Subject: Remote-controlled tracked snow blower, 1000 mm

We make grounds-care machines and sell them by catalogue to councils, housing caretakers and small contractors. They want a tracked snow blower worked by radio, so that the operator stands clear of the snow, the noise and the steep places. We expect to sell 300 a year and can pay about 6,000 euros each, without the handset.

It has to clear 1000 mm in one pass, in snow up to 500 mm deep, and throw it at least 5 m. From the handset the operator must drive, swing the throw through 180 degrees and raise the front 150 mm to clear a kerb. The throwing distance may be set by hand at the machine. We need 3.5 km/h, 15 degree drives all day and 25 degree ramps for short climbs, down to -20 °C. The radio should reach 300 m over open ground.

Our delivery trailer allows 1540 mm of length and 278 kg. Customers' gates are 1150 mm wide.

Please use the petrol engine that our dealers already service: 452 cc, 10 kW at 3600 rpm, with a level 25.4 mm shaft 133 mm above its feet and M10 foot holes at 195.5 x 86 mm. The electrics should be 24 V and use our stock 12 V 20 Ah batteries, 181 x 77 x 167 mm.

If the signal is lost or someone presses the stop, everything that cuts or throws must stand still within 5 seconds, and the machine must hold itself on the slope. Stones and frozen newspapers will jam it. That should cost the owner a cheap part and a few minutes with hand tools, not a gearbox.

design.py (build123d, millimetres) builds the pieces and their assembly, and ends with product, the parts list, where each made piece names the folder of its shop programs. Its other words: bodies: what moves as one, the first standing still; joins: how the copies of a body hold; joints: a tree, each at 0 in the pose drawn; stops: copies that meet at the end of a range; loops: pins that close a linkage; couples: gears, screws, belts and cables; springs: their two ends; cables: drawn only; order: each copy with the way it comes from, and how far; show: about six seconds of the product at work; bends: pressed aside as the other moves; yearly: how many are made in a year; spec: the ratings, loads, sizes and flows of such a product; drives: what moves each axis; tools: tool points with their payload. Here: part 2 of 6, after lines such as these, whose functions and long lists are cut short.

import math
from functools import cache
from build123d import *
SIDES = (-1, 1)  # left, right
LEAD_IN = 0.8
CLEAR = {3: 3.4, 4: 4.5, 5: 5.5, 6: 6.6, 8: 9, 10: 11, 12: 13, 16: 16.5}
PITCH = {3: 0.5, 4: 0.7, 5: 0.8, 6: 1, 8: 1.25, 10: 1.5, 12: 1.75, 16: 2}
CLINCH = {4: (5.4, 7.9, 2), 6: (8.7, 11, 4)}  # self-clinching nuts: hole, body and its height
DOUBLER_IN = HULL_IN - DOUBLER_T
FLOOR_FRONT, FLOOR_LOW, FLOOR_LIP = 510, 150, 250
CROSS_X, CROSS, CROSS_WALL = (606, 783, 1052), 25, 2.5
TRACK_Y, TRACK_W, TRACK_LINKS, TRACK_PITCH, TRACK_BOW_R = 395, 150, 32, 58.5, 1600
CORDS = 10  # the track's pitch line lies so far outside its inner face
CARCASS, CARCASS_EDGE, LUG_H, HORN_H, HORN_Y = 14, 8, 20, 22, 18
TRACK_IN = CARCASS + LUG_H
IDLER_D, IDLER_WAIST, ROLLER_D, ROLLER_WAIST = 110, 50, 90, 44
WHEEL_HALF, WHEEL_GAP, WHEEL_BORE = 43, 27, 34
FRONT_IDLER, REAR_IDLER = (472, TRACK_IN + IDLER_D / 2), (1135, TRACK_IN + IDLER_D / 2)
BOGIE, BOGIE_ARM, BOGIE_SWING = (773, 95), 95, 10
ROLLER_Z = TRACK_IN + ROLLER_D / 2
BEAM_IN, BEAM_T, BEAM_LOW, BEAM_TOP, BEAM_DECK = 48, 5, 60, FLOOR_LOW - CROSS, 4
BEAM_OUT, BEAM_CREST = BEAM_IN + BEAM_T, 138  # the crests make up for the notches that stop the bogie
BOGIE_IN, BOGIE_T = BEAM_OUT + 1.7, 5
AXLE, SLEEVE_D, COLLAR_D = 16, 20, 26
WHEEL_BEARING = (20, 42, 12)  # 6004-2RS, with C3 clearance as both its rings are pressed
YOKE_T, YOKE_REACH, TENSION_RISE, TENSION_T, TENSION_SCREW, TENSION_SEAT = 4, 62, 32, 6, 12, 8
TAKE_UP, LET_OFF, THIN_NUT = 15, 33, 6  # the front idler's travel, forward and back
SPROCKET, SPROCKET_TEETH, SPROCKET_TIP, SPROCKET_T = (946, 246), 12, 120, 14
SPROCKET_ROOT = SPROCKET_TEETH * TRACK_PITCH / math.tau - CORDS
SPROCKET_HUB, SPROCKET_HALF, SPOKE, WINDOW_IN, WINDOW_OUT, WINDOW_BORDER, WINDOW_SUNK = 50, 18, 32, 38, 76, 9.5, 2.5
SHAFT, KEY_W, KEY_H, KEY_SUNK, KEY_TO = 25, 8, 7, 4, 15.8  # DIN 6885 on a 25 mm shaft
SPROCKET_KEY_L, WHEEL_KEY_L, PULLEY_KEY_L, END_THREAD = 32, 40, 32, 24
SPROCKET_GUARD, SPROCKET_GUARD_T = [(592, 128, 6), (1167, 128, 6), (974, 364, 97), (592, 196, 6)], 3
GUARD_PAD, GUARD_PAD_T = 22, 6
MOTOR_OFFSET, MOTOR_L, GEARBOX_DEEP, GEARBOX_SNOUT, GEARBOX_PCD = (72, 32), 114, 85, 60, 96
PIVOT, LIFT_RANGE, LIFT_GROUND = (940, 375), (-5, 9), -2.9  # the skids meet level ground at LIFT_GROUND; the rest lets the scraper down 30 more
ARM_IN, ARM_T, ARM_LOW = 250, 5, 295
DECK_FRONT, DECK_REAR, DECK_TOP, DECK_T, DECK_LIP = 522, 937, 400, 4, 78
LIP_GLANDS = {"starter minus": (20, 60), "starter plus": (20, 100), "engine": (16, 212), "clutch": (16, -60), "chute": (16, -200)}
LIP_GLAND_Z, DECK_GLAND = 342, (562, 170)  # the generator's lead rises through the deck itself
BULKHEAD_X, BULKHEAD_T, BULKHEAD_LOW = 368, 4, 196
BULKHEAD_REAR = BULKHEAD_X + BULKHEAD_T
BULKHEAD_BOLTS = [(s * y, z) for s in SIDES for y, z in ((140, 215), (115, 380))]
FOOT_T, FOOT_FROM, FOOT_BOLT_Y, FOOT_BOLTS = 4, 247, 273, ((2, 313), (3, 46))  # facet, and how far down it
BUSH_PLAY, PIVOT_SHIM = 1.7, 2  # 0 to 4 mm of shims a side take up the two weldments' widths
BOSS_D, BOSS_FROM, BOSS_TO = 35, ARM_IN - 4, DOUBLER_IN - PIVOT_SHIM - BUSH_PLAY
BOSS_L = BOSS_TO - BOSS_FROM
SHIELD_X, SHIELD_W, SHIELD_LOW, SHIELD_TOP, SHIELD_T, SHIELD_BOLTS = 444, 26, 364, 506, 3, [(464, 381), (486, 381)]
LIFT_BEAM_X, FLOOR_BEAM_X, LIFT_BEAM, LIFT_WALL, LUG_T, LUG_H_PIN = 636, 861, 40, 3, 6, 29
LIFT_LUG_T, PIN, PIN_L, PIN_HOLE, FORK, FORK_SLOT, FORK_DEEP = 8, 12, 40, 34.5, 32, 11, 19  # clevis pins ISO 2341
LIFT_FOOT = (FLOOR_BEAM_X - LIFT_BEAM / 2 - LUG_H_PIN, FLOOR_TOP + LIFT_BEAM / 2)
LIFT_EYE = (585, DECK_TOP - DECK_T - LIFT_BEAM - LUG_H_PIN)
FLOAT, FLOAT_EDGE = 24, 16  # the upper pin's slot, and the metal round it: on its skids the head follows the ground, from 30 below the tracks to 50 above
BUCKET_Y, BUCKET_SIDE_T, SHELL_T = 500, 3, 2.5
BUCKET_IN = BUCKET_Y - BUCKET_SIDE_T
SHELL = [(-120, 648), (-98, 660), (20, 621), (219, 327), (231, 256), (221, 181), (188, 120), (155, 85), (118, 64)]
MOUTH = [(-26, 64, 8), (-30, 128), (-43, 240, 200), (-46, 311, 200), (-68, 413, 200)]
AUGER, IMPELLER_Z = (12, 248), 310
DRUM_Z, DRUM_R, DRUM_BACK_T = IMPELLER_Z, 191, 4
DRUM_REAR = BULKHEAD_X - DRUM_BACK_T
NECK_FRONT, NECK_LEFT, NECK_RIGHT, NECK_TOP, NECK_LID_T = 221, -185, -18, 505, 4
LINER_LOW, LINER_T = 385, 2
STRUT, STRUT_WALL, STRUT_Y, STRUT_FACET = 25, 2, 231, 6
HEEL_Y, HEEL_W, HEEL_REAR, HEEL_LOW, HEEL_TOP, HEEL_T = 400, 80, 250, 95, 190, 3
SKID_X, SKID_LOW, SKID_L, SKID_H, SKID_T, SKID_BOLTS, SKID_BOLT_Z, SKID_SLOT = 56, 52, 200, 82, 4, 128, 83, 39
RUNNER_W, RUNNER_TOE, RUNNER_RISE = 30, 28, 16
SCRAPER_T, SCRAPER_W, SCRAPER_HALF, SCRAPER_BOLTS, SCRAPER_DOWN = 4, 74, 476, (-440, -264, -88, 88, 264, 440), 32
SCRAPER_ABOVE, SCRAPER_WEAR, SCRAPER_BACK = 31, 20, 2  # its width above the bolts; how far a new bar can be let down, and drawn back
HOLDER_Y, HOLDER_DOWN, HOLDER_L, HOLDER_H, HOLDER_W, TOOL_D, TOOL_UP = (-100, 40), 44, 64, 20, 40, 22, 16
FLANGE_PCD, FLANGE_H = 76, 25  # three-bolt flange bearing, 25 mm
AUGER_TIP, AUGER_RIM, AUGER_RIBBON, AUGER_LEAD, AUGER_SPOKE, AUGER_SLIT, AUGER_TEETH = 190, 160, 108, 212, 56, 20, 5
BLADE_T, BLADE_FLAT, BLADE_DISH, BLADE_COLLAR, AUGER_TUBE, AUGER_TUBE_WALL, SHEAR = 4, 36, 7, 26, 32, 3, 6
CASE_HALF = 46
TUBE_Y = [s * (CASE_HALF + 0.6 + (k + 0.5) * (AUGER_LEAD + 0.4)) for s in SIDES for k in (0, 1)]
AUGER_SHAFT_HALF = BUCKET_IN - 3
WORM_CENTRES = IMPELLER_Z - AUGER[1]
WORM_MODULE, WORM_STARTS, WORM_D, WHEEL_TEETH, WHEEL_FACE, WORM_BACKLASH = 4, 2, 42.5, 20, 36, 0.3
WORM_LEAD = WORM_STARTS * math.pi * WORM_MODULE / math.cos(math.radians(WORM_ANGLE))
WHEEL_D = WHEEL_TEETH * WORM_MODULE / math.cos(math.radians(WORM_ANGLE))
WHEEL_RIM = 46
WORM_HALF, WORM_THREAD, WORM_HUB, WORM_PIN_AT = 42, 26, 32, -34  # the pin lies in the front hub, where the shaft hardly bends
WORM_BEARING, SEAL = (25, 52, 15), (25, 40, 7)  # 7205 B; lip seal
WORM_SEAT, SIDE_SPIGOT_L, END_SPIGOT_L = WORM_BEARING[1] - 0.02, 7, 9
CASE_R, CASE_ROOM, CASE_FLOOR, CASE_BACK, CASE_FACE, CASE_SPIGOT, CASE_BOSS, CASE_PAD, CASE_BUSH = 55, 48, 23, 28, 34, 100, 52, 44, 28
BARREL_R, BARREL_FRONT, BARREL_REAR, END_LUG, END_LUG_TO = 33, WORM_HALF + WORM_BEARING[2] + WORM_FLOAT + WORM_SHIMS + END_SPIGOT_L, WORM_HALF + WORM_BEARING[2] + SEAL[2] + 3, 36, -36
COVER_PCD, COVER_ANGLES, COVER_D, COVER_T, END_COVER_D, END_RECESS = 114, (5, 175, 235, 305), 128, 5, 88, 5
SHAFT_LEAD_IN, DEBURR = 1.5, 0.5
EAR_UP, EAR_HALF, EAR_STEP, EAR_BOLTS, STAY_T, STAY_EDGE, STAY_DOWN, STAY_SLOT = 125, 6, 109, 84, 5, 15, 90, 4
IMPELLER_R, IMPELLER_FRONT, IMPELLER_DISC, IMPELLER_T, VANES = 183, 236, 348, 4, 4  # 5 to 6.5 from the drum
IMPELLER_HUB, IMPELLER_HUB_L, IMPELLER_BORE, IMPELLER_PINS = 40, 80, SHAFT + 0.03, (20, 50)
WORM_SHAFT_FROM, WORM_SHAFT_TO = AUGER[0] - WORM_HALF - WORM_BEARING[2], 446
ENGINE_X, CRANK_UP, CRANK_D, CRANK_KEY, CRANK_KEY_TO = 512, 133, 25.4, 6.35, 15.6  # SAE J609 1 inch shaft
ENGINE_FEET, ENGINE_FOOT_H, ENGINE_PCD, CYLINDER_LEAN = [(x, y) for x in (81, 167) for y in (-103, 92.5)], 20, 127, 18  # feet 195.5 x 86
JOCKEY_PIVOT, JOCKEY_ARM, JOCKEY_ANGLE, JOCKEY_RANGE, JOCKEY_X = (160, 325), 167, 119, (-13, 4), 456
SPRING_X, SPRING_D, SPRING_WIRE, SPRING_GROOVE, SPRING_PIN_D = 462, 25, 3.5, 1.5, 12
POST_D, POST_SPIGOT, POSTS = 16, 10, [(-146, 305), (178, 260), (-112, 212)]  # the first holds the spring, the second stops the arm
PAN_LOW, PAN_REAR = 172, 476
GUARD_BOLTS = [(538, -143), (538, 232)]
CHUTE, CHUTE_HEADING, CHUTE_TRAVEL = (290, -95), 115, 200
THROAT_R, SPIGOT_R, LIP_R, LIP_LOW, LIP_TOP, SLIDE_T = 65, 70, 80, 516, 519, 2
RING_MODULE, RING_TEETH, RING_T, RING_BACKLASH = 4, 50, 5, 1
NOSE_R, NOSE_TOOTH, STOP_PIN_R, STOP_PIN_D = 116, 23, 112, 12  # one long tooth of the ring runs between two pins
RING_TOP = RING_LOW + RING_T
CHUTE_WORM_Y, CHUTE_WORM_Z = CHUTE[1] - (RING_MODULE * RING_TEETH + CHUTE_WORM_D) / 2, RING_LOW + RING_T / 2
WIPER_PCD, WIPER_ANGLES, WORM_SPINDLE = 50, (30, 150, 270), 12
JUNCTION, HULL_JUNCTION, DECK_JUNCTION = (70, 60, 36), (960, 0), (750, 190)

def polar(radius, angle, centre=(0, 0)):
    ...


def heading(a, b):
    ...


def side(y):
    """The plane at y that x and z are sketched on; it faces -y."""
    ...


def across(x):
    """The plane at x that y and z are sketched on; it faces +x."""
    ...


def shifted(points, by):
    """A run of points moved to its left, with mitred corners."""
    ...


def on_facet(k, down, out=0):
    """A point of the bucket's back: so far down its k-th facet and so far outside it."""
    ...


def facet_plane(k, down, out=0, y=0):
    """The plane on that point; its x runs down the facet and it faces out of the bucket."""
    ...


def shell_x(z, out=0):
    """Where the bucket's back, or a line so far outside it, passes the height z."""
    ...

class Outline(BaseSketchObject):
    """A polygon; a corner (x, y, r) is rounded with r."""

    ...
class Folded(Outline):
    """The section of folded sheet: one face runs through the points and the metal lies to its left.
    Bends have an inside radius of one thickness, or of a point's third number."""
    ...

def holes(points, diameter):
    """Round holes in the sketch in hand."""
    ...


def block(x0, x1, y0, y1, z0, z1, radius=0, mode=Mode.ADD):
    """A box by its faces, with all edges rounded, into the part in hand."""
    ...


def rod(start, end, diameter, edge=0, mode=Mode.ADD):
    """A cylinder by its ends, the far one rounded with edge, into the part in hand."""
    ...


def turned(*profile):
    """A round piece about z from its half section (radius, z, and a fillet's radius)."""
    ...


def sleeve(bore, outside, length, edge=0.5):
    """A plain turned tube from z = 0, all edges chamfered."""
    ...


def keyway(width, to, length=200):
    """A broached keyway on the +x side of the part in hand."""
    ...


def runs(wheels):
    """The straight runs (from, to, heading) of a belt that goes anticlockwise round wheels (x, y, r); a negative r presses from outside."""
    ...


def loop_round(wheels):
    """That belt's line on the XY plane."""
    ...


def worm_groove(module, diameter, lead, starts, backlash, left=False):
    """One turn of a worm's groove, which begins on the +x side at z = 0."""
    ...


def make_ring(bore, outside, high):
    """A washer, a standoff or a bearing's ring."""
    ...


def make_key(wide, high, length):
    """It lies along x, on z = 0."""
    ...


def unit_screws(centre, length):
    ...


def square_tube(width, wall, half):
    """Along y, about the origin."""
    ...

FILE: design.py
def make_float_lug():
    """It is welded to the deck and to two faces of the lift beam. The head's weight keeps the pin in the upper end of its slot."""
    way, deck, front = heading(LIFT_EYE, LIFT_FOOT), DECK_TOP - DECK_T, LIFT_BEAM_X - LIFT_BEAM / 2
    low, corner = deck - LIFT_BEAM, FLOAT_EDGE * math.sqrt(2)
    nose, chin = polar(corner, way - 135, LIFT_EYE), polar(corner, way - 45, polar(FLOAT, way, LIFT_EYE))
    with BuildPart() as lug:
        with BuildSketch(Plane.XZ):
            Outline((nose[0], deck), (*nose, FLOAT_EDGE), (*chin, FLOAT_EDGE - 1), (front + LIFT_BEAM - 6, low), (front, low, 1), (front, deck - 6), (front - 6, deck))
            with Locations(polar(FLOAT / 2, way, LIFT_EYE)):
                SlotCenterToCenter(FLOAT, PIN + 0.3, way, mode=Mode.SUBTRACT)
        extrude(amount=LIFT_LUG_T / 2, both=True)
    return lug.part


# ---------------------------------------------------------------- running gear

ROLLERS = [(BOGIE[0] + s * BOGIE_ARM, ROLLER_Z) for s in SIDES]
SLEEVE_STOP = BOGIE[1] + BOGIE_ARM * math.sin(math.radians(BOGIE_SWING)) - (BOGIE[1] - ROLLER_Z) * math.cos(math.radians(BOGIE_SWING)) + COLLAR_D / 2


def make_beam_side():
    """The notches over the rollers' sleeves stop the bogie; a crest over each gives back some of the beam's depth."""
    nose, tail = FRONT_IDLER[0] - TAKE_UP - 23, REAR_IDLER[0] + 20
    with BuildPart() as bar:
        with BuildSketch(Plane.XZ):
            notches = [corner for x, _ in ROLLERS for corner in ((x - 58, BEAM_LOW, 6), (x - 20, SLEEVE_STOP, 10), (x + 20, SLEEVE_STOP, 10), (x + 52, BEAM_LOW, 6))]
            crests = [(x + dx, z, 12) for x, _ in ROLLERS[::-1] for dx, z in ((45, BEAM_TOP), (22, BEAM_CREST), (-22, BEAM_CREST), (-45, BEAM_TOP))]
            Outline((nose, BEAM_LOW, 30), *notches, (tail, BEAM_LOW + 4, 26), (tail, BEAM_TOP, 8), *crests, (nose, BEAM_TOP, 30))
            with Locations((FRONT_IDLER[0] + (LET_OFF - TAKE_UP) / 2, FRONT_IDLER[1])):
                SlotCenterToCenter(TAKE_UP + LET_OFF, CLEAR[AXLE], mode=Mode.SUBTRACT)
            holes([REAR_IDLER], CLEAR[AXLE])
            holes([BOGIE], 32.3)
        extrude(amount=BEAM_T / 2, both=True)
    return bar.part


def make_beam_top():
    start, end = CROSS_X[0] - CROSS / 2, CROSS_X[2] + CROSS / 2 + 4
    with BuildPart() as top:
        with BuildSketch():
            Outline((start, -BEAM_IN), (end, -BEAM_IN), (end, BEAM_IN), (start, BEAM_IN))
            with Locations(*[(x, s * BEAM_IN) for x, _ in ROLLERS for s in SIDES]):
                RectangleRounded(ROLLER_D + 6, 2 * (BEAM_IN - WHEEL_GAP + 3), 8, mode=Mode.SUBTRACT)
            with Locations((SPROCKET[0] + 4, 0)):
                RectangleRounded(100, 24, 6, mode=Mode.SUBTRACT)
        extrude(amount=BEAM_DECK)
    return top.part


# The tension plate stands square to the screw and leans on the front edge of the beam's top; this is its front face, from the axle
BEAM_EDGE = (CROSS_X[0] - CROSS / 2, BEAM_TOP - BEAM_DECK)
TENSION_FROM = math.dist(FRONT_IDLER, BEAM_EDGE) * math.cos(math.radians(heading(FRONT_IDLER, BEAM_EDGE) - TENSION_RISE)) - TENSION_T


def make_tension_plate():
    """The screw is the z axis; the hole lets it tilt as the axle slides."""
    with BuildPart() as plate:
        with BuildSketch():
            Outline((-BEAM_IN, -75), (BEAM_IN, -75), (BEAM_IN, -22, 8), (18, 20, 10), (-18, 20, 10), (-BEAM_IN, -22, 8))
            holes([(0, 0)], 17)
        extrude(amount=TENSION_T)
    return plate.part


def make_yoke():
    """It carries the front idler by its sleeves' collars; the axle is the y axis."""
    half = BEAM_IN - 0.5
    with BuildPart() as yoke:
        with BuildSketch():
            Folded([(-24, -half), (YOKE_REACH, -half), (YOKE_REACH, half), (-24, half)], YOKE_T)
        extrude(amount=24, both=True)
        with BuildSketch(Plane.XZ):
            Outline((-23, -24, 22), (YOKE_REACH, -24), (YOKE_REACH, 24), (-23, 24, 22))
            holes([(0, 0)], COLLAR_D + 0.3)
        extrude(amount=half, both=True, mode=Mode.INTERSECT)
        rod((YOKE_REACH - YOKE_T, 0, 0), (YOKE_REACH, 0, 0), CLEAR[TENSION_SCREW], mode=Mode.SUBTRACT)
    return yoke.part


def spool(diameter, waist):
    """A wheel that straddles the track's horns, with an N7 bearing seat at each end."""
    r, seat, deep = diameter / 2, (WHEEL_BEARING[1] - 0.02) / 2, WHEEL_HALF - WHEEL_BEARING[2]
    half = [(WHEEL_BORE / 2, deep), (seat, deep), (seat, WHEEL_HALF - 0.8), (seat + 0.8, WHEEL_HALF), (r - 3, WHEEL_HALF), (r, WHEEL_HALF - 3),
            (r, WHEEL_GAP + 1), (r - 1, WHEEL_GAP), (waist / 2, WHEEL_GAP)]
    return turned(*half, *[(radius, -z) for radius, z in half[::-1]])


def make_idler():
    return spool(IDLER_D, IDLER_WAIST)


def make_roller():
    return spool(ROLLER_D, ROLLER_WAIST)


def axle_sleeve(reach):
    """Two of them meet in a wheel's middle and take the axle bolt's pull, which the collars keep off the bearings; the seat is k6."""
    r, seat, collar = CLEAR[AXLE] / 2, (SLEEVE_D + 0.01) / 2, WHEEL_HALF + 0.04
    return turned((r, 0), (seat - 0.5, 0), (seat, 0.5), (seat, collar), (COLLAR_D / 2, collar), (COLLAR_D / 2, reach - 0.5),
                  (COLLAR_D / 2 - 0.5, reach), (r + 0.5, reach), (r, reach - 0.5))


def make_idler_sleeve():
    return axle_sleeve(BEAM_IN)


def make_roller_sleeve():
    return axle_sleeve(BOGIE_IN)


def make_bogie_boss():
    """It is welded to the beam's sides from within, so its ends stay flush."""
    return sleeve(23, 32, 2 * BEAM_OUT)


def make_bogie_sleeve():
    return sleeve(CLEAR[AXLE], SLEEVE_D, 2 * BOGIE_IN, 0.3)


def make_bogie_plate():
    with BuildPart() as plate:
        with BuildSketch(Plane.XZ):
            wing = [(42, 21, 60), (108, 11, 60), (150, -19, 3), (116, -39, 30), (78, -37, 24), (46, -19, 30)]
            Outline((0, 26, 60), *wing, *[(-x, z, r) for x, z, r in wing[::-1]])
            holes([(0, 0), *[(x - BOGIE[0], z - BOGIE[1]) for x, z in ROLLERS]], CLEAR[AXLE])
        extrude(amount=BOGIE_T / 2, both=True)
    return plate.part


@cache
def sprocket_casting():
    """Parted in its middle plane, with 2 degrees of draft. A sunk border runs round each window, and leaves a rib along each spoke."""
    with BuildPart() as half:
        with BuildSketch():
            Outline(*[polar(r, 360 * (k + 0.5) / SPROCKET_TEETH + a) + (round_,) for k in range(SPROCKET_TEETH)
                      for r, a, round_ in ((SPROCKET_ROOT, -8.5, 3), (SPROCKET_TIP, -5, 3), (SPROCKET_TIP, 5, 3), (SPROCKET_ROOT, 8.5, 3))])
            with BuildSketch(mode=Mode.SUBTRACT) as windows:
                Circle(WINDOW_OUT)
                Circle(WINDOW_IN, mode=Mode.SUBTRACT)
                with PolarLocations(0, 2, angular_range=180):
                    Rectangle(2 * SPROCKET_ROOT, SPOKE, mode=Mode.SUBTRACT)
                fillet(windows.vertices(), 6)
        extrude(amount=SPROCKET_T / 2, taper=2)
        hub, rib = SPROCKET_HUB / 2, SPROCKET_T / 2
        with BuildSketch(Plane.XY.offset(rib)) as borders:
            Circle(WINDOW_OUT + WINDOW_BORDER)
            Circle(WINDOW_IN - 4, mode=Mode.SUBTRACT)
            with PolarLocations(0, 2, angular_range=180):
                Rectangle(2 * SPROCKET_ROOT, SPOKE - 2 * WINDOW_BORDER, mode=Mode.SUBTRACT)
            fillet(borders.vertices(), 8)
        extrude(amount=-WINDOW_SUNK, taper=30, mode=Mode.SUBTRACT)
        fillet([edge for floor in half.faces().filter_by_position(Axis.Z, rib - WINDOW_SUNK - 0.1, rib - WINDOW_SUNK + 0.1) for edge in floor.outer_wire().edges()], 2)
        add(turned((0, 0), (hub + 6, 0), (hub + 6, rib), (hub + 0.4, rib, 4), (hub, SPROCKET_HALF + 2), (0, SPROCKET_HALF + 2)))
        mirror(about=Plane.XY)
    return half.part


def make_sprocket():
    with BuildPart() as sprocket:
        add(sprocket_casting())
        Box(3 * SPROCKET_TIP, 3 * SPROCKET_TIP, 2 * SPROCKET_HALF, mode=Mode.INTERSECT)
        with Locations(*[Plane((0, 0, s * SPROCKET_HALF), z_dir=(0, 0, s)) for s in SIDES]):
            CounterSinkHole(SHAFT / 2, SHAFT / 2 + LEAD_IN, SPROCKET_HALF, 90)
        keyway(KEY_W, KEY_TO)
    return sprocket.part


def track_wheels(out=0):
    return [(*FRONT_IDLER, IDLER_D / 2 + out), (*REAR_IDLER, IDLER_D / 2 + out), (*SPROCKET, SPROCKET_ROOT + out)]


def track_line(out=0):
    """The track's inner face, or a line so far outside it. The stiff rubber bows between sprocket and front idler."""
    front, rear, top = track_wheels(out)
    (a, b, low), (c, d, way), _ = runs([front, rear, top])
    near, far, span = TRACK_BOW_R - IDLER_D / 2, TRACK_BOW_R - SPROCKET_ROOT, math.dist(FRONT_IDLER, SPROCKET)
    centre = polar(near, heading(front, top) - math.degrees(math.acos((near ** 2 + span ** 2 - far ** 2) / (2 * near * span))), front)
    (e, leaves), (f, meets) = ((polar(wheel[2], heading(centre, wheel), wheel), heading(centre, wheel) + 90) for wheel in (top, front))
    return Wire([Edge.make_line(a, b), Edge.make_tangent_arc(b, polar(1, low), c), Edge.make_line(c, d),
                 *[Edge.make_tangent_arc(start, polar(1, angle), end) for start, angle, end in ((d, way, e), (e, leaves, f), (f, meets, a))]])


def make_track():
    """Rubber over steel cores: staggered lugs outside, a pair of horns on each core, a window between cores for the sprocket's teeth. It lies on the XY plane."""
    inside, line = track_line(), track_line(CORDS)
    first = line.param_at_point((SPROCKET[0], SPROCKET[1] + SPROCKET_ROOT + CORDS))

    def link(k):
        """x along the track, z outward from its inner face."""
        u = (first + (k + 0.5) / TRACK_LINKS) % 1
        out = (line % u).cross(Vector(0, 0, 1))
        return Plane(line @ u - out * CORDS, line % u, out)

    with BuildPart() as lug:
        with BuildSketch(Plane.XY.offset(CARCASS - 6)):
            Outline((-2, TRACK_W / 2 - 4), (-2, 44), (-30, 27), (-17, 9), (24, 32), (24, TRACK_W / 2 - 4))
        extrude(amount=LUG_H + 6.2, taper=15)
        split(bisect_by=Plane((0, 46, TRACK_IN + 0.2), z_dir=(0, 0.3, 1)), keep=Keep.BOTTOM)
    with BuildPart() as horns:
        with BuildSketch(Plane.XY.offset(4)):
            with Locations((0, HORN_Y), (0, -HORN_Y)):
                Rectangle(25, 16)
        extrude(amount=-HORN_H - 4, taper=9)
    with BuildPart() as track:
        start = Plane(inside @ 0, (inside % 0).cross(Vector(0, 0, 1)), inside % 0)
        with BuildSketch(start):
            half = [(0, WHEEL_HALF + 3), (CARCASS - CARCASS_EDGE, TRACK_W / 2), (CARCASS, TRACK_W / 2)]
            Outline(*half, *[(out, -y) for out, y in half[::-1]])
        sweep(path=inside)
        add([link(k) * Solid.make_box(36, 19, 40, Plane((-18, -9.5, -10))) for k in range(TRACK_LINKS)], mode=Mode.SUBTRACT)
        other = lug.part.mirror(Plane.XZ)
        add([link(k + step) * shape for k in range(TRACK_LINKS) for step, shape in ((0.5, horns.part), (0.25, lug.part), (0.75, other))])
        extrude(Face(track_line(TRACK_IN)), TRACK_W, both=True, mode=Mode.INTERSECT)
    return track.part


TUBE_ENDS, GUARD_SEAT = [(x, FLOOR_LOW - CROSS / 2) for x in CROSS_X], TRACK_Y + BEAM_OUT + GUARD_PAD_T


def make_guard_pad():
    """Tapped M6, and welded on a cross tube's end."""
    with BuildPart() as pad:
        with BuildSketch():
            Rectangle(GUARD_PAD, GUARD_PAD)
            holes([(0, 0)], 6)
        extrude(amount=GUARD_PAD_T)
    return pad.part


def make_sprocket_guard():
    """It stands inside the track and covers the sprocket where the track runs on; its wide holes take up the weldment's errors."""
    with BuildPart() as guard:
        with BuildSketch(Plane.XZ):
            Outline(*SPROCKET_GUARD)
            holes(TUBE_ENDS, CLEAR[6] + 0.8)
        extrude(amount=SPROCKET_GUARD_T / 2, both=True)
    return guard.part


GEARBOX_REACH, MOTOR_OUT = TRACK_Y - SPROCKET_HALF - DOUBLER_IN, math.hypot(*MOTOR_OFFSET)


def make_travel_gearbox():
    """Its face lies on z = 0, the output points to +z, the motor sits toward +x."""
    with BuildPart() as gearbox:
        with BuildSketch():
            add(Face(loop_round([(0, 0, 62), (MOTOR_OUT, 0, 54)])))
        extrude(amount=-GEARBOX_DEEP)
        fillet(gearbox.edges().group_by(Axis.Z)[0], 8)
        rod((0, 0, 0), (0, 0, GEARBOX_REACH - 16), GEARBOX_SNOUT, 3)
        rod((0, 0, -40), (0, 0, GEARBOX_REACH), 32.2, mode=Mode.SUBTRACT)
        with PolarLocations(GEARBOX_PCD / 2, 4, 45):
            Hole(4, 18)
    return gearbox.part


def make_travel_motor():
    """The finned can, with the brake under its end cap."""
    can = -GEARBOX_DEEP - MOTOR_L
    with BuildPart() as motor:
        with BuildSketch(Plane.XY.offset(-GEARBOX_DEEP)):
            with Locations((MOTOR_OUT, 0)):
                Circle(44)
                with PolarLocations(46, 14):
                    Rectangle(12, 11)
        extrude(amount=can + GEARBOX_DEEP)
        rod((MOTOR_OUT, 0, can), (MOTOR_OUT, 0, can - 8), 98, 3)
        rod((MOTOR_OUT, 0, can - 8), (MOTOR_OUT, 0, can - 35), 76, 6)
        for x, y in (polar(42.5, 30 * k, (MOTOR_OUT, 0)) for k in range(12)):
            rod((x, y, can - 6), (x, y, can - 11), 6, 1)  # the end ring's screws
        with BuildSketch(Plane.XY.offset(-GEARBOX_DEEP)):
            with Locations((MOTOR_OUT, 0)):
                with PolarLocations(52, 4, 45):
                    SlotOverall(24, 15)
                with PolarLocations(57, 4, 45):
                    SlotOverall(9, 6, mode=Mode.SUBTRACT)
        extrude(amount=-6)
    return motor.part


def make_travel_shaft():
    seat = GEARBOX_REACH + 2 * SPROCKET_HALF - 1
    with BuildPart() as shaft:
        add(turned((0, -40), (16, -40), (16, GEARBOX_REACH), (SHAFT / 2, GEARBOX_REACH), (SHAFT / 2, seat - 0.8), (SHAFT / 2 - 0.8, seat),
                   (AXLE / 2, seat), (AXLE / 2, seat + 29), (AXLE / 2 - 1.5, seat + 31), (0, seat + 31)))
        add(Plane((SHAFT / 2 - KEY_SUNK, 0, GEARBOX_REACH + SPROCKET_HALF), (0, 0, 1), (1, 0, 0)) * make_key(KEY_W, KEY_H, SPROCKET_KEY_L), mode=Mode.SUBTRACT)
    return shaft.part


# ---------------------------------------------------------------- swing frame

FOOT_TOP, FOOT_END = 402, 262
MOTOR_HOLES = [polar(WIPER_PCD / 2, a, (CHUTE_WORM_Y, CHUTE_WORM_Z)) for a in WIPER_ANGLES]


def make_arm():
    knee = shifted(SHELL[2:5], FOOT_T)[0][1]
    with BuildPart() as arm:
        with BuildSketch(Plane.XZ):
            Outline((shell_x(DECK_TOP - 14, FOOT_T), DECK_TOP - 14), (*knee, 2 * SHELL_T + FOOT_T), (shell_x(ARM_LOW, FOOT_T), ARM_LOW), (362, ARM_LOW, 4),
                    (362, 262, 4), (300, 198, 4), (300, 176, 4), (314, 176, 6), (360, 214, 3), (372, BULKHEAD_LOW, 3), (440, BULKHEAD_LOW, 12), (478, ARM_LOW, 20),
                    (770, ARM_LOW, 40), (900, 345, 40), (PIVOT[0] + 30, 345, 26), (PIVOT[0] + 30, DECK_TOP, 26), (196, DECK_TOP, 10))
            holes([PIVOT], BOSS_D + 0.3)
            holes(SHIELD_BOLTS, CLEAR[6])
        extrude(amount=ARM_T / 2, both=True)
    return arm.part


def make_motor_shield():
    """It stands behind the chute motor, and is bolted inside the left arm."""
    end = SHIELD_BOLTS[1][0] + 12
    with BuildPart() as shield:
        with BuildSketch(Plane.XY.offset(SHIELD_LOW)):
            Folded([(SHIELD_X, SHIELD_W - ARM_IN), (SHIELD_X, -ARM_IN), (end, -ARM_IN)], SHIELD_T)
        extrude(amount=SHIELD_TOP - SHIELD_LOW)
        block(SHIELD_X, end, -ARM_IN, 2 * SHIELD_T + 1 - ARM_IN, DECK_TOP - 2, SHIELD_TOP, mode=Mode.SUBTRACT)
        with Locations(*[side(-ARM_IN).location * Pos(x, z) for x, z in SHIELD_BOLTS]):
            Hole(CLEAR[6] / 2, SHIELD_T)
    return shield.part


def make_foot():
    """It is welded to an arm and bolted to the bucket's back; its bolts lie on y = 0."""
    with BuildPart() as foot:
        with BuildSketch(Plane.XZ):
            Folded([(shell_x(FOOT_TOP), FOOT_TOP), (*SHELL[3], 2 * SHELL_T), (shell_x(FOOT_END), FOOT_END)], FOOT_T)
        extrude(amount=FOOT_BOLT_Y - FOOT_FROM, both=True)
        with Locations(*[facet_plane(*bolt, FOOT_T) for bolt in FOOT_BOLTS]):
            Hole(CLEAR[10] / 2, FOOT_T)
    return foot.part


def make_deck():
    with BuildPart() as deck:
        with BuildSketch(Plane.XZ):
            Folded([(DECK_REAR, DECK_TOP), (DECK_FRONT, DECK_TOP), (DECK_FRONT, DECK_TOP - DECK_LIP)], DECK_T)
        extrude(amount=ARM_IN, both=True)
        with BuildSketch(Plane.XY.offset(DECK_TOP)):
            for points, diameter in (([(ENGINE_X + x, y) for x, y in ENGINE_FEET], CLEAR[10]), (GUARD_BOLTS, CLINCH[6][0]), (unit_screws(DECK_JUNCTION, JUNCTION[0]), 4),
                                     ([DECK_GLAND], 25.4)):
                with Locations(*points):
                    Circle(diameter / 2)
            with Locations(*[(DECK_REAR, s * ARM_IN) for s in SIDES]):
                RectangleRounded(50, 50, 8)  # room for the pivot bolts
        extrude(amount=-DECK_T, mode=Mode.SUBTRACT)
        for size, y in LIP_GLANDS.values():
            rod((DECK_FRONT, y, LIP_GLAND_Z), (DECK_FRONT + DECK_T, y, LIP_GLAND_Z), size + 0.4, mode=Mode.SUBTRACT)
    return deck.part


def make_bulkhead():
    """Its ear carries the chute motor, whose wide holes let it be set in line with the worm."""
    ear = CHUTE_WORM_Y + 35
    with BuildPart() as bulkhead:
        with BuildSketch(across(BULKHEAD_X)):
            Outline((-ARM_IN, BULKHEAD_LOW), (ARM_IN, BULKHEAD_LOW), (ARM_IN, DECK_TOP), (ear + 16, DECK_TOP, 10), (ear, CHUTE_WORM_Z + 38, 14), (-ARM_IN, CHUTE_WORM_Z + 38, 14))
            holes([(0, IMPELLER_Z)], 104)
            holes([(CHUTE_WORM_Y, CHUTE_WORM_Z)], 22)
            holes([JOCKEY_PIVOT], 16.2)
            holes(POSTS, POST_SPIGOT + 0.2)
            holes(BULKHEAD_BOLTS, CLEAR[8])
            holes(MOTOR_HOLES, 8)
        extrude(amount=BULKHEAD_T)
    return bulkhead.part


def make_lift_beam():
    return square_tube(LIFT_BEAM, LIFT_WALL, ARM_IN)


def make_pivot_boss():
    return sleeve(23, BOSS_D, BOSS_L)


def make_pivot_sleeve():
    return sleeve(CLEAR[AXLE], SLEEVE_D, BOSS_L + 2 * BUSH_PLAY, 0.3)


JOURNAL_TO = JOCKEY_X + LUG_T / 2 + BUSH_PLAY - BULKHEAD_REAR
JOURNAL_FROM, POST_L, POST_THREAD = JOURNAL_TO - BOSS_L - 2 * BUSH_PLAY, PAN_REAR - BULKHEAD_REAR, 13

def jockey_post_blank():
    """Its spigot and its wide foot are welded to the bulkhead, whose rear face is z = 0."""
    r = SLEEVE_D / 2 - 0.02
    return turned((0, 0.5 - BULKHEAD_T), (7.5, 0.5 - BULKHEAD_T), (8, 1 - BULKHEAD_T), (8, 0), (24, 0), (24, 6), (16, 14), (16, JOURNAL_FROM), (r, JOURNAL_FROM),
                  (r, JOURNAL_TO - LEAD_IN), (r - LEAD_IN, JOURNAL_TO), (0, JOURNAL_TO))


def make_jockey_post():
    with BuildPart() as post:
        add(jockey_post_blank())
        with Locations((0, 0, JOURNAL_TO)):
            Hole(5, END_THREAD)
            Hole(4.25, END_THREAD + 3 * PITCH[10])
    return post.part


def hook_groove(diameter, z):
    """The outline of the groove that a spring's hook lies in."""
    r, half = diameter / 2, SPRING_WIRE / 2 + 0.2
    return [(r, z - half), (r - SPRING_GROOVE, z - half), (r - SPRING_GROOVE, z + half), (r, z + half)]


def guard_post_blank():
    """Its spigot is welded into the bulkhead, whose rear face is z = 0."""
    r, spigot = POST_D / 2, POST_SPIGOT / 2
    return turned((0, 0.5 - BULKHEAD_T), (spigot - 0.5, 0.5 - BULKHEAD_T), (spigot, 1 - BULKHEAD_T), (spigot, 0), (r, 0), *hook_groove(POST_D, SPRING_X - BULKHEAD_REAR),
                  (r, POST_L - LEAD_IN), (r - LEAD_IN, POST_L), (0, POST_L))


def make_guard_post():
    with BuildPart() as post:
        add(guard_post_blank())
        with Locations((0, 0, POST_L)):
            Hole(3, POST_THREAD)
            Hole(2.5, POST_THREAD + 3 * PITCH[6])
    return post.part


# ---------------------------------------------------------------- bucket

FLANGE_BOLTS = [polar(FLANGE_PCD / 2, 180 + 120 * k, AUGER) for k in range(3)]
REAR_FLANGE_BOLTS = [polar(FLANGE_PCD / 2, 90 + 120 * k, (0, IMPELLER_Z)) for k in range(3)]
SKID_BOLT_X = [SKID_X + s * SKID_BOLTS / 2 for s in SIDES]
STAY_TOP, STAY_FEET = on_facet(1, STAY_DOWN, -SHELL_T - LUG_H_PIN), [(AUGER[0] + s * EAR_BOLTS / 2, AUGER[1] + EAR_UP) for s in SIDES]


def behind_bucket(gap):
    """All that lies more than gap behind the bucket's back."""
    line = shifted(SHELL[2:], gap)[0]
    with BuildPart() as room:
        with BuildSketch(Plane.XZ):
            Outline(line[0], *[(*p, 2 * SHELL_T + gap) for p in line[1:-1]], line[-1], (600, line[-1][1]), (600, line[0][1]))
        extrude(amount=BUCKET_Y, both=True)
    return room.part


def make_bucket_shell():
    with BuildLine(side(BUCKET_IN)) as back:
        FilletPolyline(*SHELL, radius=2 * SHELL_T)
    opening = Solid.make_cylinder(DRUM_R - 4, 300, Plane((100, 0, DRUM_Z), z_dir=(1, 0, 0)))
    skin = Shell((Shell.extrude(back.wire(), (0, -2 * BUCKET_IN, 0)) - opening).faces())
    roof = skin.faces().sort_by(Axis.Z)[-1]
    with BuildPart() as shell:
        add(Solid.thicken(skin, -math.copysign(SHELL_T, roof.normal_at().Z)))
        with Locations(*[facet_plane(*bolt, y=s * FOOT_BOLT_Y) for bolt in FOOT_BOLTS for s in SIDES]):
            Hole(CLEAR[10] / 2, SHELL_T)
        with Locations(*[facet_plane(7, SCRAPER_DOWN, y=y) for y in SCRAPER_BOLTS]):
            Hole(CLEAR[6] / 2, SHELL_T)
        block(0, 300, -0.3, 0.3, 0, DRUM_Z, mode=Mode.SUBTRACT)  # a slit under the opening lets each wing be bent; it is welded shut
    return shell.part


def make_bucket_side():
    with BuildPart() as plate:
        with BuildSketch(Plane.XZ):
            Outline((*SHELL[0], 2), *[(*p, 2 * SHELL_T) for p in SHELL[1:-1]], SHELL[-1], *MOUTH)
            holes([*FLANGE_BOLTS, *[(x, SKID_BOLT_Z) for x in SKID_BOLT_X]], CLEAR[8])
        extrude(amount=BUCKET_SIDE_T / 2, both=True)
    return plate.part


def make_drum():
    """Rolled, with its seam on the right; its front edge follows the bucket's back."""
    inside = DRUM_R - SHELL_T
    with BuildLine(across(60)) as ring:
        CenterArc((0, DRUM_Z), inside, 0.1, 359.8)
    skin = Face.extrude(ring.edge(), (DRUM_REAR - 60, 0, 0)) & behind_bucket(0.15)
    outlet = Solid.make_box(200, NECK_RIGHT - NECK_LEFT - 2 * SHELL_T - 6, DRUM_R, Plane((NECK_FRONT + 2 * SHELL_T, NECK_LEFT + SHELL_T + 4, DRUM_Z)))
    skin = (skin - outlet).face()
    outward = skin.normal_at((300, 0, DRUM_Z - inside)).Z < 0
    with BuildPart() as drum:
        add(Solid.thicken(skin, SHELL_T if outward else -SHELL_T))
    return drum.part


def make_drum_back():
    """It closes drum and neck; its ears take the struts."""
    with BuildPart() as back:
        with BuildSketch(across(DRUM_REAR)):
            with Locations((0, DRUM_Z)):
                Circle(DRUM_R + 1)
                with Locations((0, -18)):
                    RectangleRounded(2 * (STRUT_Y + STRUT / 2 + 2), 58, 6)
            Outline((NECK_LEFT, DRUM_Z), (NECK_RIGHT, DRUM_Z), (NECK_RIGHT, NECK_TOP), (NECK_LEFT, NECK_TOP))
            holes([(0, IMPELLER_Z)], AUGER_TUBE + 4)
            holes(REAR_FLANGE_BOLTS, CLEAR[8])
            holes(BULKHEAD_BOLTS, CLEAR[8])
        extrude(amount=DRUM_BACK_T)
    return back.part


def make_neck():
    drum_top = lambda y: DRUM_Z + math.sqrt(DRUM_R ** 2 - y ** 2) + 0.1
    corner = 2 * SHELL_T
    with BuildPart() as neck:
        with BuildSketch(Plane.XY.offset(NECK_TOP)):
            Folded([(DRUM_REAR, NECK_RIGHT), (NECK_FRONT, NECK_RIGHT), (NECK_FRONT, NECK_LEFT), (DRUM_REAR, NECK_LEFT)], SHELL_T)
        extrude(amount=drum_top(NECK_LEFT + SHELL_T) - NECK_TOP)
        rod((NECK_FRONT, 0, DRUM_Z), (NECK_FRONT + SHELL_T, 0, DRUM_Z), 2 * DRUM_R + 0.2, mode=Mode.SUBTRACT)
        block(NECK_FRONT, NECK_FRONT + corner + 2, NECK_LEFT, NECK_LEFT + corner, DRUM_Z, drum_top(NECK_LEFT + corner), mode=Mode.SUBTRACT)
        block(NECK_FRONT, DRUM_REAR, NECK_RIGHT - corner, NECK_RIGHT, DRUM_Z, drum_top(NECK_RIGHT), mode=Mode.SUBTRACT)
    return neck.part


def make_neck_liner():
    """A ramp with two wings. It leads the snow, which rises along the neck's left wall, into the throat."""
    wall, top, lean = NECK_LEFT + SHELL_T + 0.1, NECK_TOP - 0.1, lambda run: math.degrees(math.atan2(run, NECK_TOP - LINER_LOW))
    reach = THROAT_R + LINER_T
    with BuildPart() as funnel:
        block(CHUTE[0] - 150, CHUTE[0] + 150, CHUTE[1] - 150, CHUTE[1], LINER_LOW - 10, top + 10)
        for way, run in ((270, CHUTE[1] - reach - wall), (225, 40), (315, 45)):
            level, up = polar(1, lean(run))
            split(bisect_by=Plane((*polar(reach, way, CHUTE), top), z_dir=(*polar(level, way), up)), keep=Keep.BOTTOM)
        ramp = funnel.faces().sort_by(Axis.Y)[0]
        fillet(ramp.edges().sort_by(SortBy.LENGTH)[-2:], 2 * LINER_T)
    room = Solid.make_box(DRUM_REAR - NECK_FRONT - SHELL_T - 1, 90, top - LINER_LOW, Plane((NECK_FRONT + SHELL_T + 0.9, wall - 1, LINER_LOW)))
    skin = Shell([piece for face in funnel.faces() if 0.05 < face.normal_at().Z < 0.9 for piece in (face & room).faces()])
    with BuildPart() as liner:
        add(Solid.thicken(skin, -LINER_T))
    return liner.part


NOSE_ANGLE, NOSE_HALF = 270 - CHUTE_HEADING + NOSE_TOOTH * 360 / RING_TEETH, 180 / RING_TEETH
STOP_PINS = [polar(STOP_PIN_R, 180 + NOSE_ANGLE + s * (CHUTE_TRAVEL / 2 + NOSE_HALF + math.degrees(math.asin(STOP_PIN_D / 2 / STOP_PIN_R))), CHUTE) for s in SIDES]


def make_neck_lid():
    """Its ears carry the chute's stop pins."""
    with BuildPart() as lid:
        with BuildSketch(Plane.XY.offset(NECK_TOP)):
            Outline((NECK_FRONT - 2, NECK_LEFT, 5), (BULKHEAD_X, NECK_LEFT, 2), (BULKHEAD_X, NECK_RIGHT, 2), (NECK_FRONT - 2, NECK_RIGHT, 5))
            for pin in STOP_PINS:
                add(Face(loop_round([(*pin, STOP_PIN_D), (*CHUTE, 24)])))
            holes([CHUTE], 2 * THROAT_R)
            holes(STOP_PINS, STOP_PIN_D + 0.2)
        extrude(amount=NECK_LID_T)
    return lid.part


def make_stop_pin():
    with BuildPart() as pin:
        rod((0, 0, 0), (0, 0, RING_TOP + 1 - NECK_TOP), STOP_PIN_D)
    return pin.part


def make_neck_ring():
    """The chute turns on its lip."""
    low = NECK_TOP + NECK_LID_T
    return turned((THROAT_R, low), (SPIGOT_R, low), (SPIGOT_R, LIP_LOW), (LIP_R - 0.5, LIP_LOW), (LIP_R, LIP_LOW + 0.5), (LIP_R, LIP_TOP - 0.5), (LIP_R - 0.5, LIP_TOP), (THROAT_R, LIP_TOP))


STRUT_SLOPE = heading(SHELL[STRUT_FACET + 1], SHELL[STRUT_FACET])
STRUT_START = on_facet(STRUT_FACET, 42, STRUT / 2)
STRUT_L = (DRUM_REAR - STRUT_START[0]) / math.cos(math.radians(STRUT_SLOPE))


def make_strut():
    """Along x; its far end is mitred to the drum's back."""
    with BuildPart() as strut:
        with BuildSketch(Plane.YZ):
            RectangleRounded(STRUT, STRUT, 1.5 * STRUT_WALL)
            RectangleRounded(STRUT - 2 * STRUT_WALL, STRUT - 2 * STRUT_WALL, 0.5 * STRUT_WALL, mode=Mode.SUBTRACT)
        extrude(amount=STRUT_L + STRUT)
        mitre = polar(1, -STRUT_SLOPE)
        split(bisect_by=Plane((STRUT_L, 0, 0), z_dir=(mitre[0], 0, mitre[1])), keep=Keep.BOTTOM)
    return strut.part


def make_heel():
    with BuildPart() as heel:
        with BuildSketch(Plane.XY.offset(HEEL_LOW)):
            Folded([(150, -HEEL_W / 2), (HEEL_REAR, -HEEL_W / 2), (HEEL_REAR, HEEL_W / 2), (150, HEEL_W / 2)], HEEL_T)
        extrude(amount=HEEL_TOP - HEEL_LOW)
        add(behind_bucket(0.1), mode=Mode.INTERSECT)
    return heel.part


def skid_sole():
    half = SKID_L / 2
    return [(half, RUNNER_RISE), (half - RUNNER_TOE, 0, 20), (RUNNER_TOE - half, 0, 20), (-half, RUNNER_RISE)]


def make_skid():
    half = SKID_L / 2
    with BuildPart() as skid:
        with BuildSketch(Plane.XZ):
            Outline(*skid_sole(), (-half, SKID_H - 14, 8), (20 - half, SKID_H, 12), (half - 20, SKID_H, 12), (half, SKID_H - 14, 8))
            with Locations(*[(x - SKID_X, SKID_BOLT_Z - SKID_LOW + SKID_SLOT / 2 - 1) for x in SKID_BOLT_X]):
                SlotCenterToCenter(SKID_SLOT - 2, CLEAR[8], 90, mode=Mode.SUBTRACT)
        extrude(amount=SKID_T / 2, both=True)
    return skid.part


def make_runner():
    with BuildPart() as runner:
        with BuildSketch(Plane.XZ):
            Folded(skid_sole(), SKID_T)
        extrude(amount=RUNNER_W / 2, both=True)
    return runner.part


def make_scraper():
    """Set to run 2 mm above the skids' soles, and let down in its slots as it wears; its bolts lie on x = 0 and its edge at +x."""
    with BuildPart() as scraper:
        with BuildSketch():
            with Locations((SCRAPER_W / 2 - SCRAPER_ABOVE, 0)):
                RectangleRounded(SCRAPER_W, 2 * SCRAPER_HALF, 2)
            with Locations(*[((SCRAPER_BACK - SCRAPER_WEAR) / 2, y) for y in SCRAPER_BOLTS]):
                SlotCenterToCenter(SCRAPER_WEAR + SCRAPER_BACK, CLEAR[6], mode=Mode.SUBTRACT)
        extrude(amount=SCRAPER_T)
    return scraper.part


def make_tool_holder():
    half = HOLDER_L / 2
    with BuildPart() as holder:
        with BuildSketch(Plane.XZ):
            Folded([(half, 0), (half, HOLDER_H), (-half, HOLDER_H), (-half, 0)], SHELL_T)
        extrude(amount=HOLDER_W / 2, both=True)
        with Locations((8, 0, HOLDER_H)):
            Hole(CLINCH[4][0] / 2, SHELL_T)
    return holder.part


def make_tool_clip():
    """It stands on z = 0 and grips along y."""
    with BuildPart() as clip:
        with BuildSketch(Plane.XZ):
            with Locations((0, TOOL_UP)):
                Circle(TOOL_D / 2 + 0.8)
            Rectangle(13, 9, align=(Align.CENTER, Align.MIN))
            holes([(0, TOOL_UP)], TOOL_D)
            Outline((-5.7, 0.8), (5.7, 0.8), (5.7, TOOL_UP), (9.5, TOOL_UP), (9.5, 40), (-9.5, 40), (-9.5, TOOL_UP), (-5.7, TOOL_UP), mode=Mode.SUBTRACT)
        extrude(amount=8, both=True)
        Hole(CLEAR[4] / 2)
    return clip.part


def make_clearing_tool():
    """Along z, the paddle at the low end."""
    with BuildPart() as tool:
        add(turned((0, -185), (TOOL_D / 2, -185, 4), (TOOL_D / 2, 105), (22, 108, 2), (22, 116, 2), (15, 120), (16, 128, 2), (14, 134), (14, 192, 10), (0, 192)))
        with BuildSketch(side(3)):
            Outline((-10, -160), (10, -160), (44, -190, 8), (44, -250, 8), (-12, -250, 8))
        extrude(amount=6)
    return tool.part


# ---------------------------------------------------------------- auger, gearcase and impeller

def ease(share):
    share = min(max(share, 0), 1)
    return share * share * (3 - 2 * share)


def blade_height(x, y):
    """A helicoid that flattens toward the hub. The windows' rims are dished, which makes a stiff channel of each spoke."""
    radius = math.hypot(x, y)
    helix = AUGER_LEAD * math.atan2(y, x) / math.tau * ease((radius - BLADE_FLAT) / (AUGER_RIBBON - BLADE_FLAT))
    return helix - BLADE_DISH * ease(2 * abs(y) / AUGER_SPOKE) * (1 - ease((radius - AUGER_RIBBON) / BLADE_COLLAR))


@cache
def blade_face(lift):
    """The face of one wing, over x > 0."""
    return Face.make_surface_from_array_of_points([[(7 * i, 7 * j, blade_height(7 * i, 7 * j) + lift) for j in range(-28, 29)] for i in range(29)], tol=0.05)


@cache
def blade_plan():
    step = 180 / AUGER_TEETH
    with BuildSketch() as plan:
        Circle(AUGER_RIM)
        for k in range(2 * AUGER_TEETH):
            Outline(*[polar(r, k * step + a) for r, a in ((AUGER_RIM - 5, -9.5), (AUGER_TIP, -7), (AUGER_TIP, 7), (AUGER_RIM - 5, 9.5))])
        with BuildSketch(mode=Mode.SUBTRACT) as windows:
            Circle(AUGER_RIBBON)
            Rectangle(2 * AUGER_RIM, AUGER_SPOKE, mode=Mode.SUBTRACT)
            fillet(windows.vertices(), AUGER_SPOKE / 2)
        with Locations((0, AUGER_RIM), (0, -AUGER_RIM)):
            Rectangle(AUGER_SLIT, AUGER_RIM, mode=Mode.SUBTRACT)
    return plan.sketch


def blade_wing():
    with BuildPart() as wing:
        add(Solid.extrude(blade_face(-BLADE_T / 2), (0, 0, BLADE_T)))
        with BuildSketch():
            add(blade_plan())
            Rectangle(AUGER_TUBE + 6, AUGER_SPOKE + 2, mode=Mode.SUBTRACT)
        extrude(amount=AUGER_LEAD / 2, both=True, mode=Mode.INTERSECT)
    return wing.part


@cache
def make_left_blade():
    """Two right-handed wings on one hub."""
    wing, section = blade_wing(), [(y, blade_height(0, y)) for y in (AUGER_SPOKE * k / 16 for k in range(-8, 9))]
    with BuildPart() as blade:
        with BuildSketch(Plane.YZ):
            with BuildLine():
                low, high = (Spline([(y, z + s * (BLADE_T / 2 + 0.12)) for y, z in section]) for s in SIDES)
                for end in (0, 1):
                    Line(low @ end, high @ end)
            make_face()
        extrude(amount=AUGER_TUBE / 2 + 4, both=True)
        add([wing, wing.rotate(Axis.Z, 180)])
        rod((0, 0, -AUGER_TUBE), (0, 0, AUGER_TUBE), AUGER_TUBE + 0.4, mode=Mode.SUBTRACT)
    return blade.part


def make_right_blade():
    with BuildPart() as blade:
        add(mirror(make_left_blade(), Plane.XY, mode=Mode.PRIVATE))
    return blade.part


def make_auger_tube():
    with BuildPart() as tube:
        Cylinder(AUGER_TUBE / 2, AUGER_LEAD)
        Hole(AUGER_TUBE / 2 - AUGER_TUBE_WALL)
        rod((-AUGER_TUBE, 0, 0), (AUGER_TUBE, 0, 0), SHEAR + 0.2, mode=Mode.SUBTRACT)
    return tube.part


def key_seat(z, length):
    """A key in its place on the +x side of a shaft along z."""
    return Plane((SHAFT / 2 - KEY_SUNK, 0, z), (0, 0, 1), (1, 0, 0)) * make_key(KEY_W, KEY_H, length)


def ground_bar(start, end, pins):
    """A 25 h6 shaft in the part in hand. Its ends and its cross holes (z, diameter) are chamfered for the seals' lips."""
    r = SHAFT / 2
    add(turned((0, start), (r - SHAFT_LEAD_IN, start), (r, start + SHAFT_LEAD_IN), (r, end - SHAFT_LEAD_IN), (r - SHAFT_LEAD_IN, end), (0, end)), rotation=(0, 0, 90))
    for z, d in pins:
        with Locations(*[Plane((s * r, 0, z), z_dir=(s, 0, 0)) for s in SIDES]):
            CounterSinkHole(d / 2, d / 2 + 2 * DEBURR, SHAFT, 90)


def make_auger_shaft():
    with BuildPart() as shaft:
        ground_bar(-AUGER_SHAFT_HALF, AUGER_SHAFT_HALF, [(z, SHEAR + 0.2) for z in TUBE_Y])
        with PolarLocations(0, 2):
            add(key_seat(0, WHEEL_KEY_L), mode=Mode.SUBTRACT)
    return shaft.part


WORM_PIN = AUGER[0] + WORM_PIN_AT
HUB_FROM = IMPELLER_DISC + IMPELLER_T - IMPELLER_HUB_L
SHAFT_PINS = [(WORM_PIN, 5), *[(HUB_FROM + z, 6) for z in IMPELLER_PINS]]
PULLEY_FROM = BULKHEAD_X + FLANGE_H
PULLEY_KEY = PULLEY_FROM + 25


def make_worm_shaft():
    with BuildPart() as shaft:
        ground_bar(WORM_SHAFT_FROM, WORM_SHAFT_TO, SHAFT_PINS)
        add(key_seat(PULLEY_KEY, PULLEY_KEY_L), mode=Mode.SUBTRACT)
        chamfer(shaft.edges(Select.LAST).filter_by(lambda edge: math.hypot(edge.center().X, edge.center().Y) > SHAFT / 2 - 0.1), 0.25)  # deburred for the seal's lip
        with Locations((0, 0, WORM_SHAFT_TO)):
            Hole(5, END_THREAD)
            Hole(4.25, END_THREAD + 3 * PITCH[10])
    return shaft.part


SPACER_FROM = IMPELLER_DISC + IMPELLER_T
SPACER_L = BULKHEAD_X + 1 - SPACER_FROM


def make_shaft_spacer():
    """The end bolt clamps pulley, bearing ring and this against the impeller's hub. It is cut to the gap that its bucket leaves."""
    return make_ring(AUGER_TUBE - 2 * AUGER_TUBE_WALL, AUGER_TUBE, SPACER_L)


def worm_blank(stock=0):
    """stock stands on its ends, which are ground."""
    r, top, hub, end = SHAFT / 2 + 0.01, WORM_D / 2 + WORM_MODULE, WORM_HUB / 2, WORM_HALF + stock
    half = [(r, WORM_HALF - 0.5), (r + 0.5 + stock, end), (hub - 0.5 - stock, end), (hub, WORM_HALF - 0.5), (hub, WORM_THREAD), (top - 3, WORM_THREAD), (top, WORM_THREAD - 3)]
    return turned(*half, *[(radius, -z) for radius, z in half[::-1]])


def make_worm():
    """Left-handed, two starts. After hardening, its bore and ends are ground and its flanks polished to Ra 0.4."""
    groove = worm_groove(WORM_MODULE, WORM_D, WORM_LEAD, WORM_STARTS, 0, left=True)
    with BuildPart() as worm:
        add(worm_blank())
        for k in range(-4, 3):
            add(Pos(0, 0, k * WORM_LEAD / WORM_STARTS) * groove, mode=Mode.SUBTRACT)
        rod((-SHAFT, 0, WORM_PIN_AT), (SHAFT, 0, WORM_PIN_AT), 5, mode=Mode.SUBTRACT)
    return worm.part


WHEEL_HUB = CASE_FLOOR - 1.6


def wheel_gap(z):
    """The gap that the worm rolls out of the wheel in the plane z, on its +x side."""
    pitch, tip = WHEEL_D / 2, WORM_D / 2 + 1.25 * WORM_MODULE
    root = WORM_CENTRES - math.sqrt(tip ** 2 - z ** 2)

    def flank_angle(radius, way):
        angles = []
        for swing in (math.acos(root / radius) * k / 40 for k in range(-40, 41)):
            under = WORM_CENTRES - radius * math.cos(swing)
            half = WORM_LEAD / WORM_STARTS / 4 + WORM_BACKLASH / 2 - (math.hypot(under, z) - WORM_D / 2) * math.tan(math.radians(20))
            thread = way * half - WORM_LEAD * math.atan2(z, under) / math.tau
            angles.append(math.degrees(swing + (thread - radius * math.sin(swing)) / pitch))
        return max(angles) if way > 0 else min(angles)

    radii = [root + (WHEEL_RIM + 0.5 - root) * share for share in (0.01, 0.12, 0.28, 0.46, 0.64, 0.82, 1)]
    flanks = [Edge.make_spline([(*polar(r, flank_angle(r, way)), z) for r in radii]) for way in SIDES]
    return Wire([flanks[0], Edge.make_line(flanks[0] @ 1, flanks[1] @ 1), flanks[1], Edge.make_line(flanks[1] @ 0, flanks[0] @ 0)])


def make_worm_wheel():
    """Its throat wraps the worm, so the teeth bear along lines across their face."""
    half, gap = WHEEL_FACE / 2, Solid.make_loft([wheel_gap((WHEEL_FACE + 1) * k / 8) for k in range(-4, 5)])
    with BuildPart() as wheel:
        add(turned((0, -half), (WHEEL_RIM - 2, -half), (WHEEL_RIM, 4 - half), (WHEEL_RIM, half - 4), (WHEEL_RIM - 2, half), (0, half)))
        Torus(WORM_CENTRES, WORM_D / 2 - WORM_MODULE, mode=Mode.SUBTRACT)
        with PolarLocations(0, WHEEL_TEETH, 180 / WHEEL_TEETH):
            add(gap, mode=Mode.SUBTRACT)
        Cylinder(20, 2 * WHEEL_HUB)
        with Locations(*[Plane((0, 0, s * WHEEL_HUB), z_dir=(0, 0, s)) for s in SIDES]):
            CounterSinkHole(SHAFT / 2, SHAFT / 2 + 0.5, WHEEL_HUB, 90)
        Box(2 * KEY_TO, KEY_W, 2 * WHEEL_HUB, mode=Mode.SUBTRACT)  # two keyways
    return wheel.part


COVER_BOLTS = [polar(COVER_PCD / 2, a) for a in COVER_ANGLES]
EAR_HOLES, EAR_END, EAR_TOP = [(s * EAR_BOLTS / 2, EAR_UP) for s in SIDES], EAR_BOLTS / 2 + STAY_EDGE - 1, EAR_UP + STAY_EDGE - 1
CASE_MOUTHS = [((0, 0, CASE_FACE), (0, 0, 1), CASE_SPIGOT), ((0, 0, -CASE_HALF), (0, 0, -1), SEAL[1]), ((-BARREL_FRONT, WORM_CENTRES, 0), (-1, 0, 0), WORM_SEAT)]


@cache
def gearcase_casting(stock=0):
    """The outside, parted at z = 0. The auger runs along z, the worm along x above it; stock stands on the faces that are machined."""
    with BuildPart() as case:
        with BuildSketch() as drum:
            Circle(CASE_R)
            with Locations(*COVER_BOLTS):
                Circle(9)
            fillet(drum.vertices().filter_by(lambda v: abs(math.hypot(v.X, v.Y) - CASE_R) < 0.01 and abs(v.Y) > 0.01), 5)
        extrude(drum.sketch, CASE_BACK, taper=1.5)
        mirror(about=Plane.XY, mode=Mode.REPLACE)
        extrude(drum.sketch, CASE_FACE + stock, taper=1.5)
        with Locations((0, 0, -CASE_HALF - stock)):
            Cone(CASE_BOSS / 2, CASE_BOSS / 2 + 1, CASE_HALF + stock - CASE_BACK + 1, align=(Align.CENTER, Align.CENTER, Align.MIN))
        with BuildPart():
            front = -BARREL_FRONT - stock
            rod((front - 2, WORM_CENTRES, 0), (BARREL_REAR + 1, WORM_CENTRES, 0), 2 * BARREL_R)
            for s in SIDES:
                rod((front - 2, WORM_CENTRES + s * END_LUG, 0), (END_LUG_TO, WORM_CENTRES + s * END_LUG, 0), 18, 8)
            with BuildSketch(Plane.XZ):
                ends = [(front, BARREL_R + 1), (BARREL_REAR - 0.8, BARREL_R + 1), (BARREL_REAR, 0), (BARREL_REAR - 0.8, -BARREL_R - 1), (front, -BARREL_R - 1)]
                Outline(*ends, *[(front - 0.8, 0)] * (stock > 0))
            extrude(amount=2 * EAR_UP, both=True, mode=Mode.INTERSECT)
        with BuildSketch() as ear:
            Outline((-EAR_END, WORM_CENTRES + 20), (EAR_END, WORM_CENTRES + 20), (EAR_END, EAR_TOP, 13), (-EAR_END, EAR_TOP, 13))
        extrude(ear.sketch, EAR_HALF + 2, taper=2)
        extrude(ear.sketch, -EAR_HALF, taper=2)
    return case.part
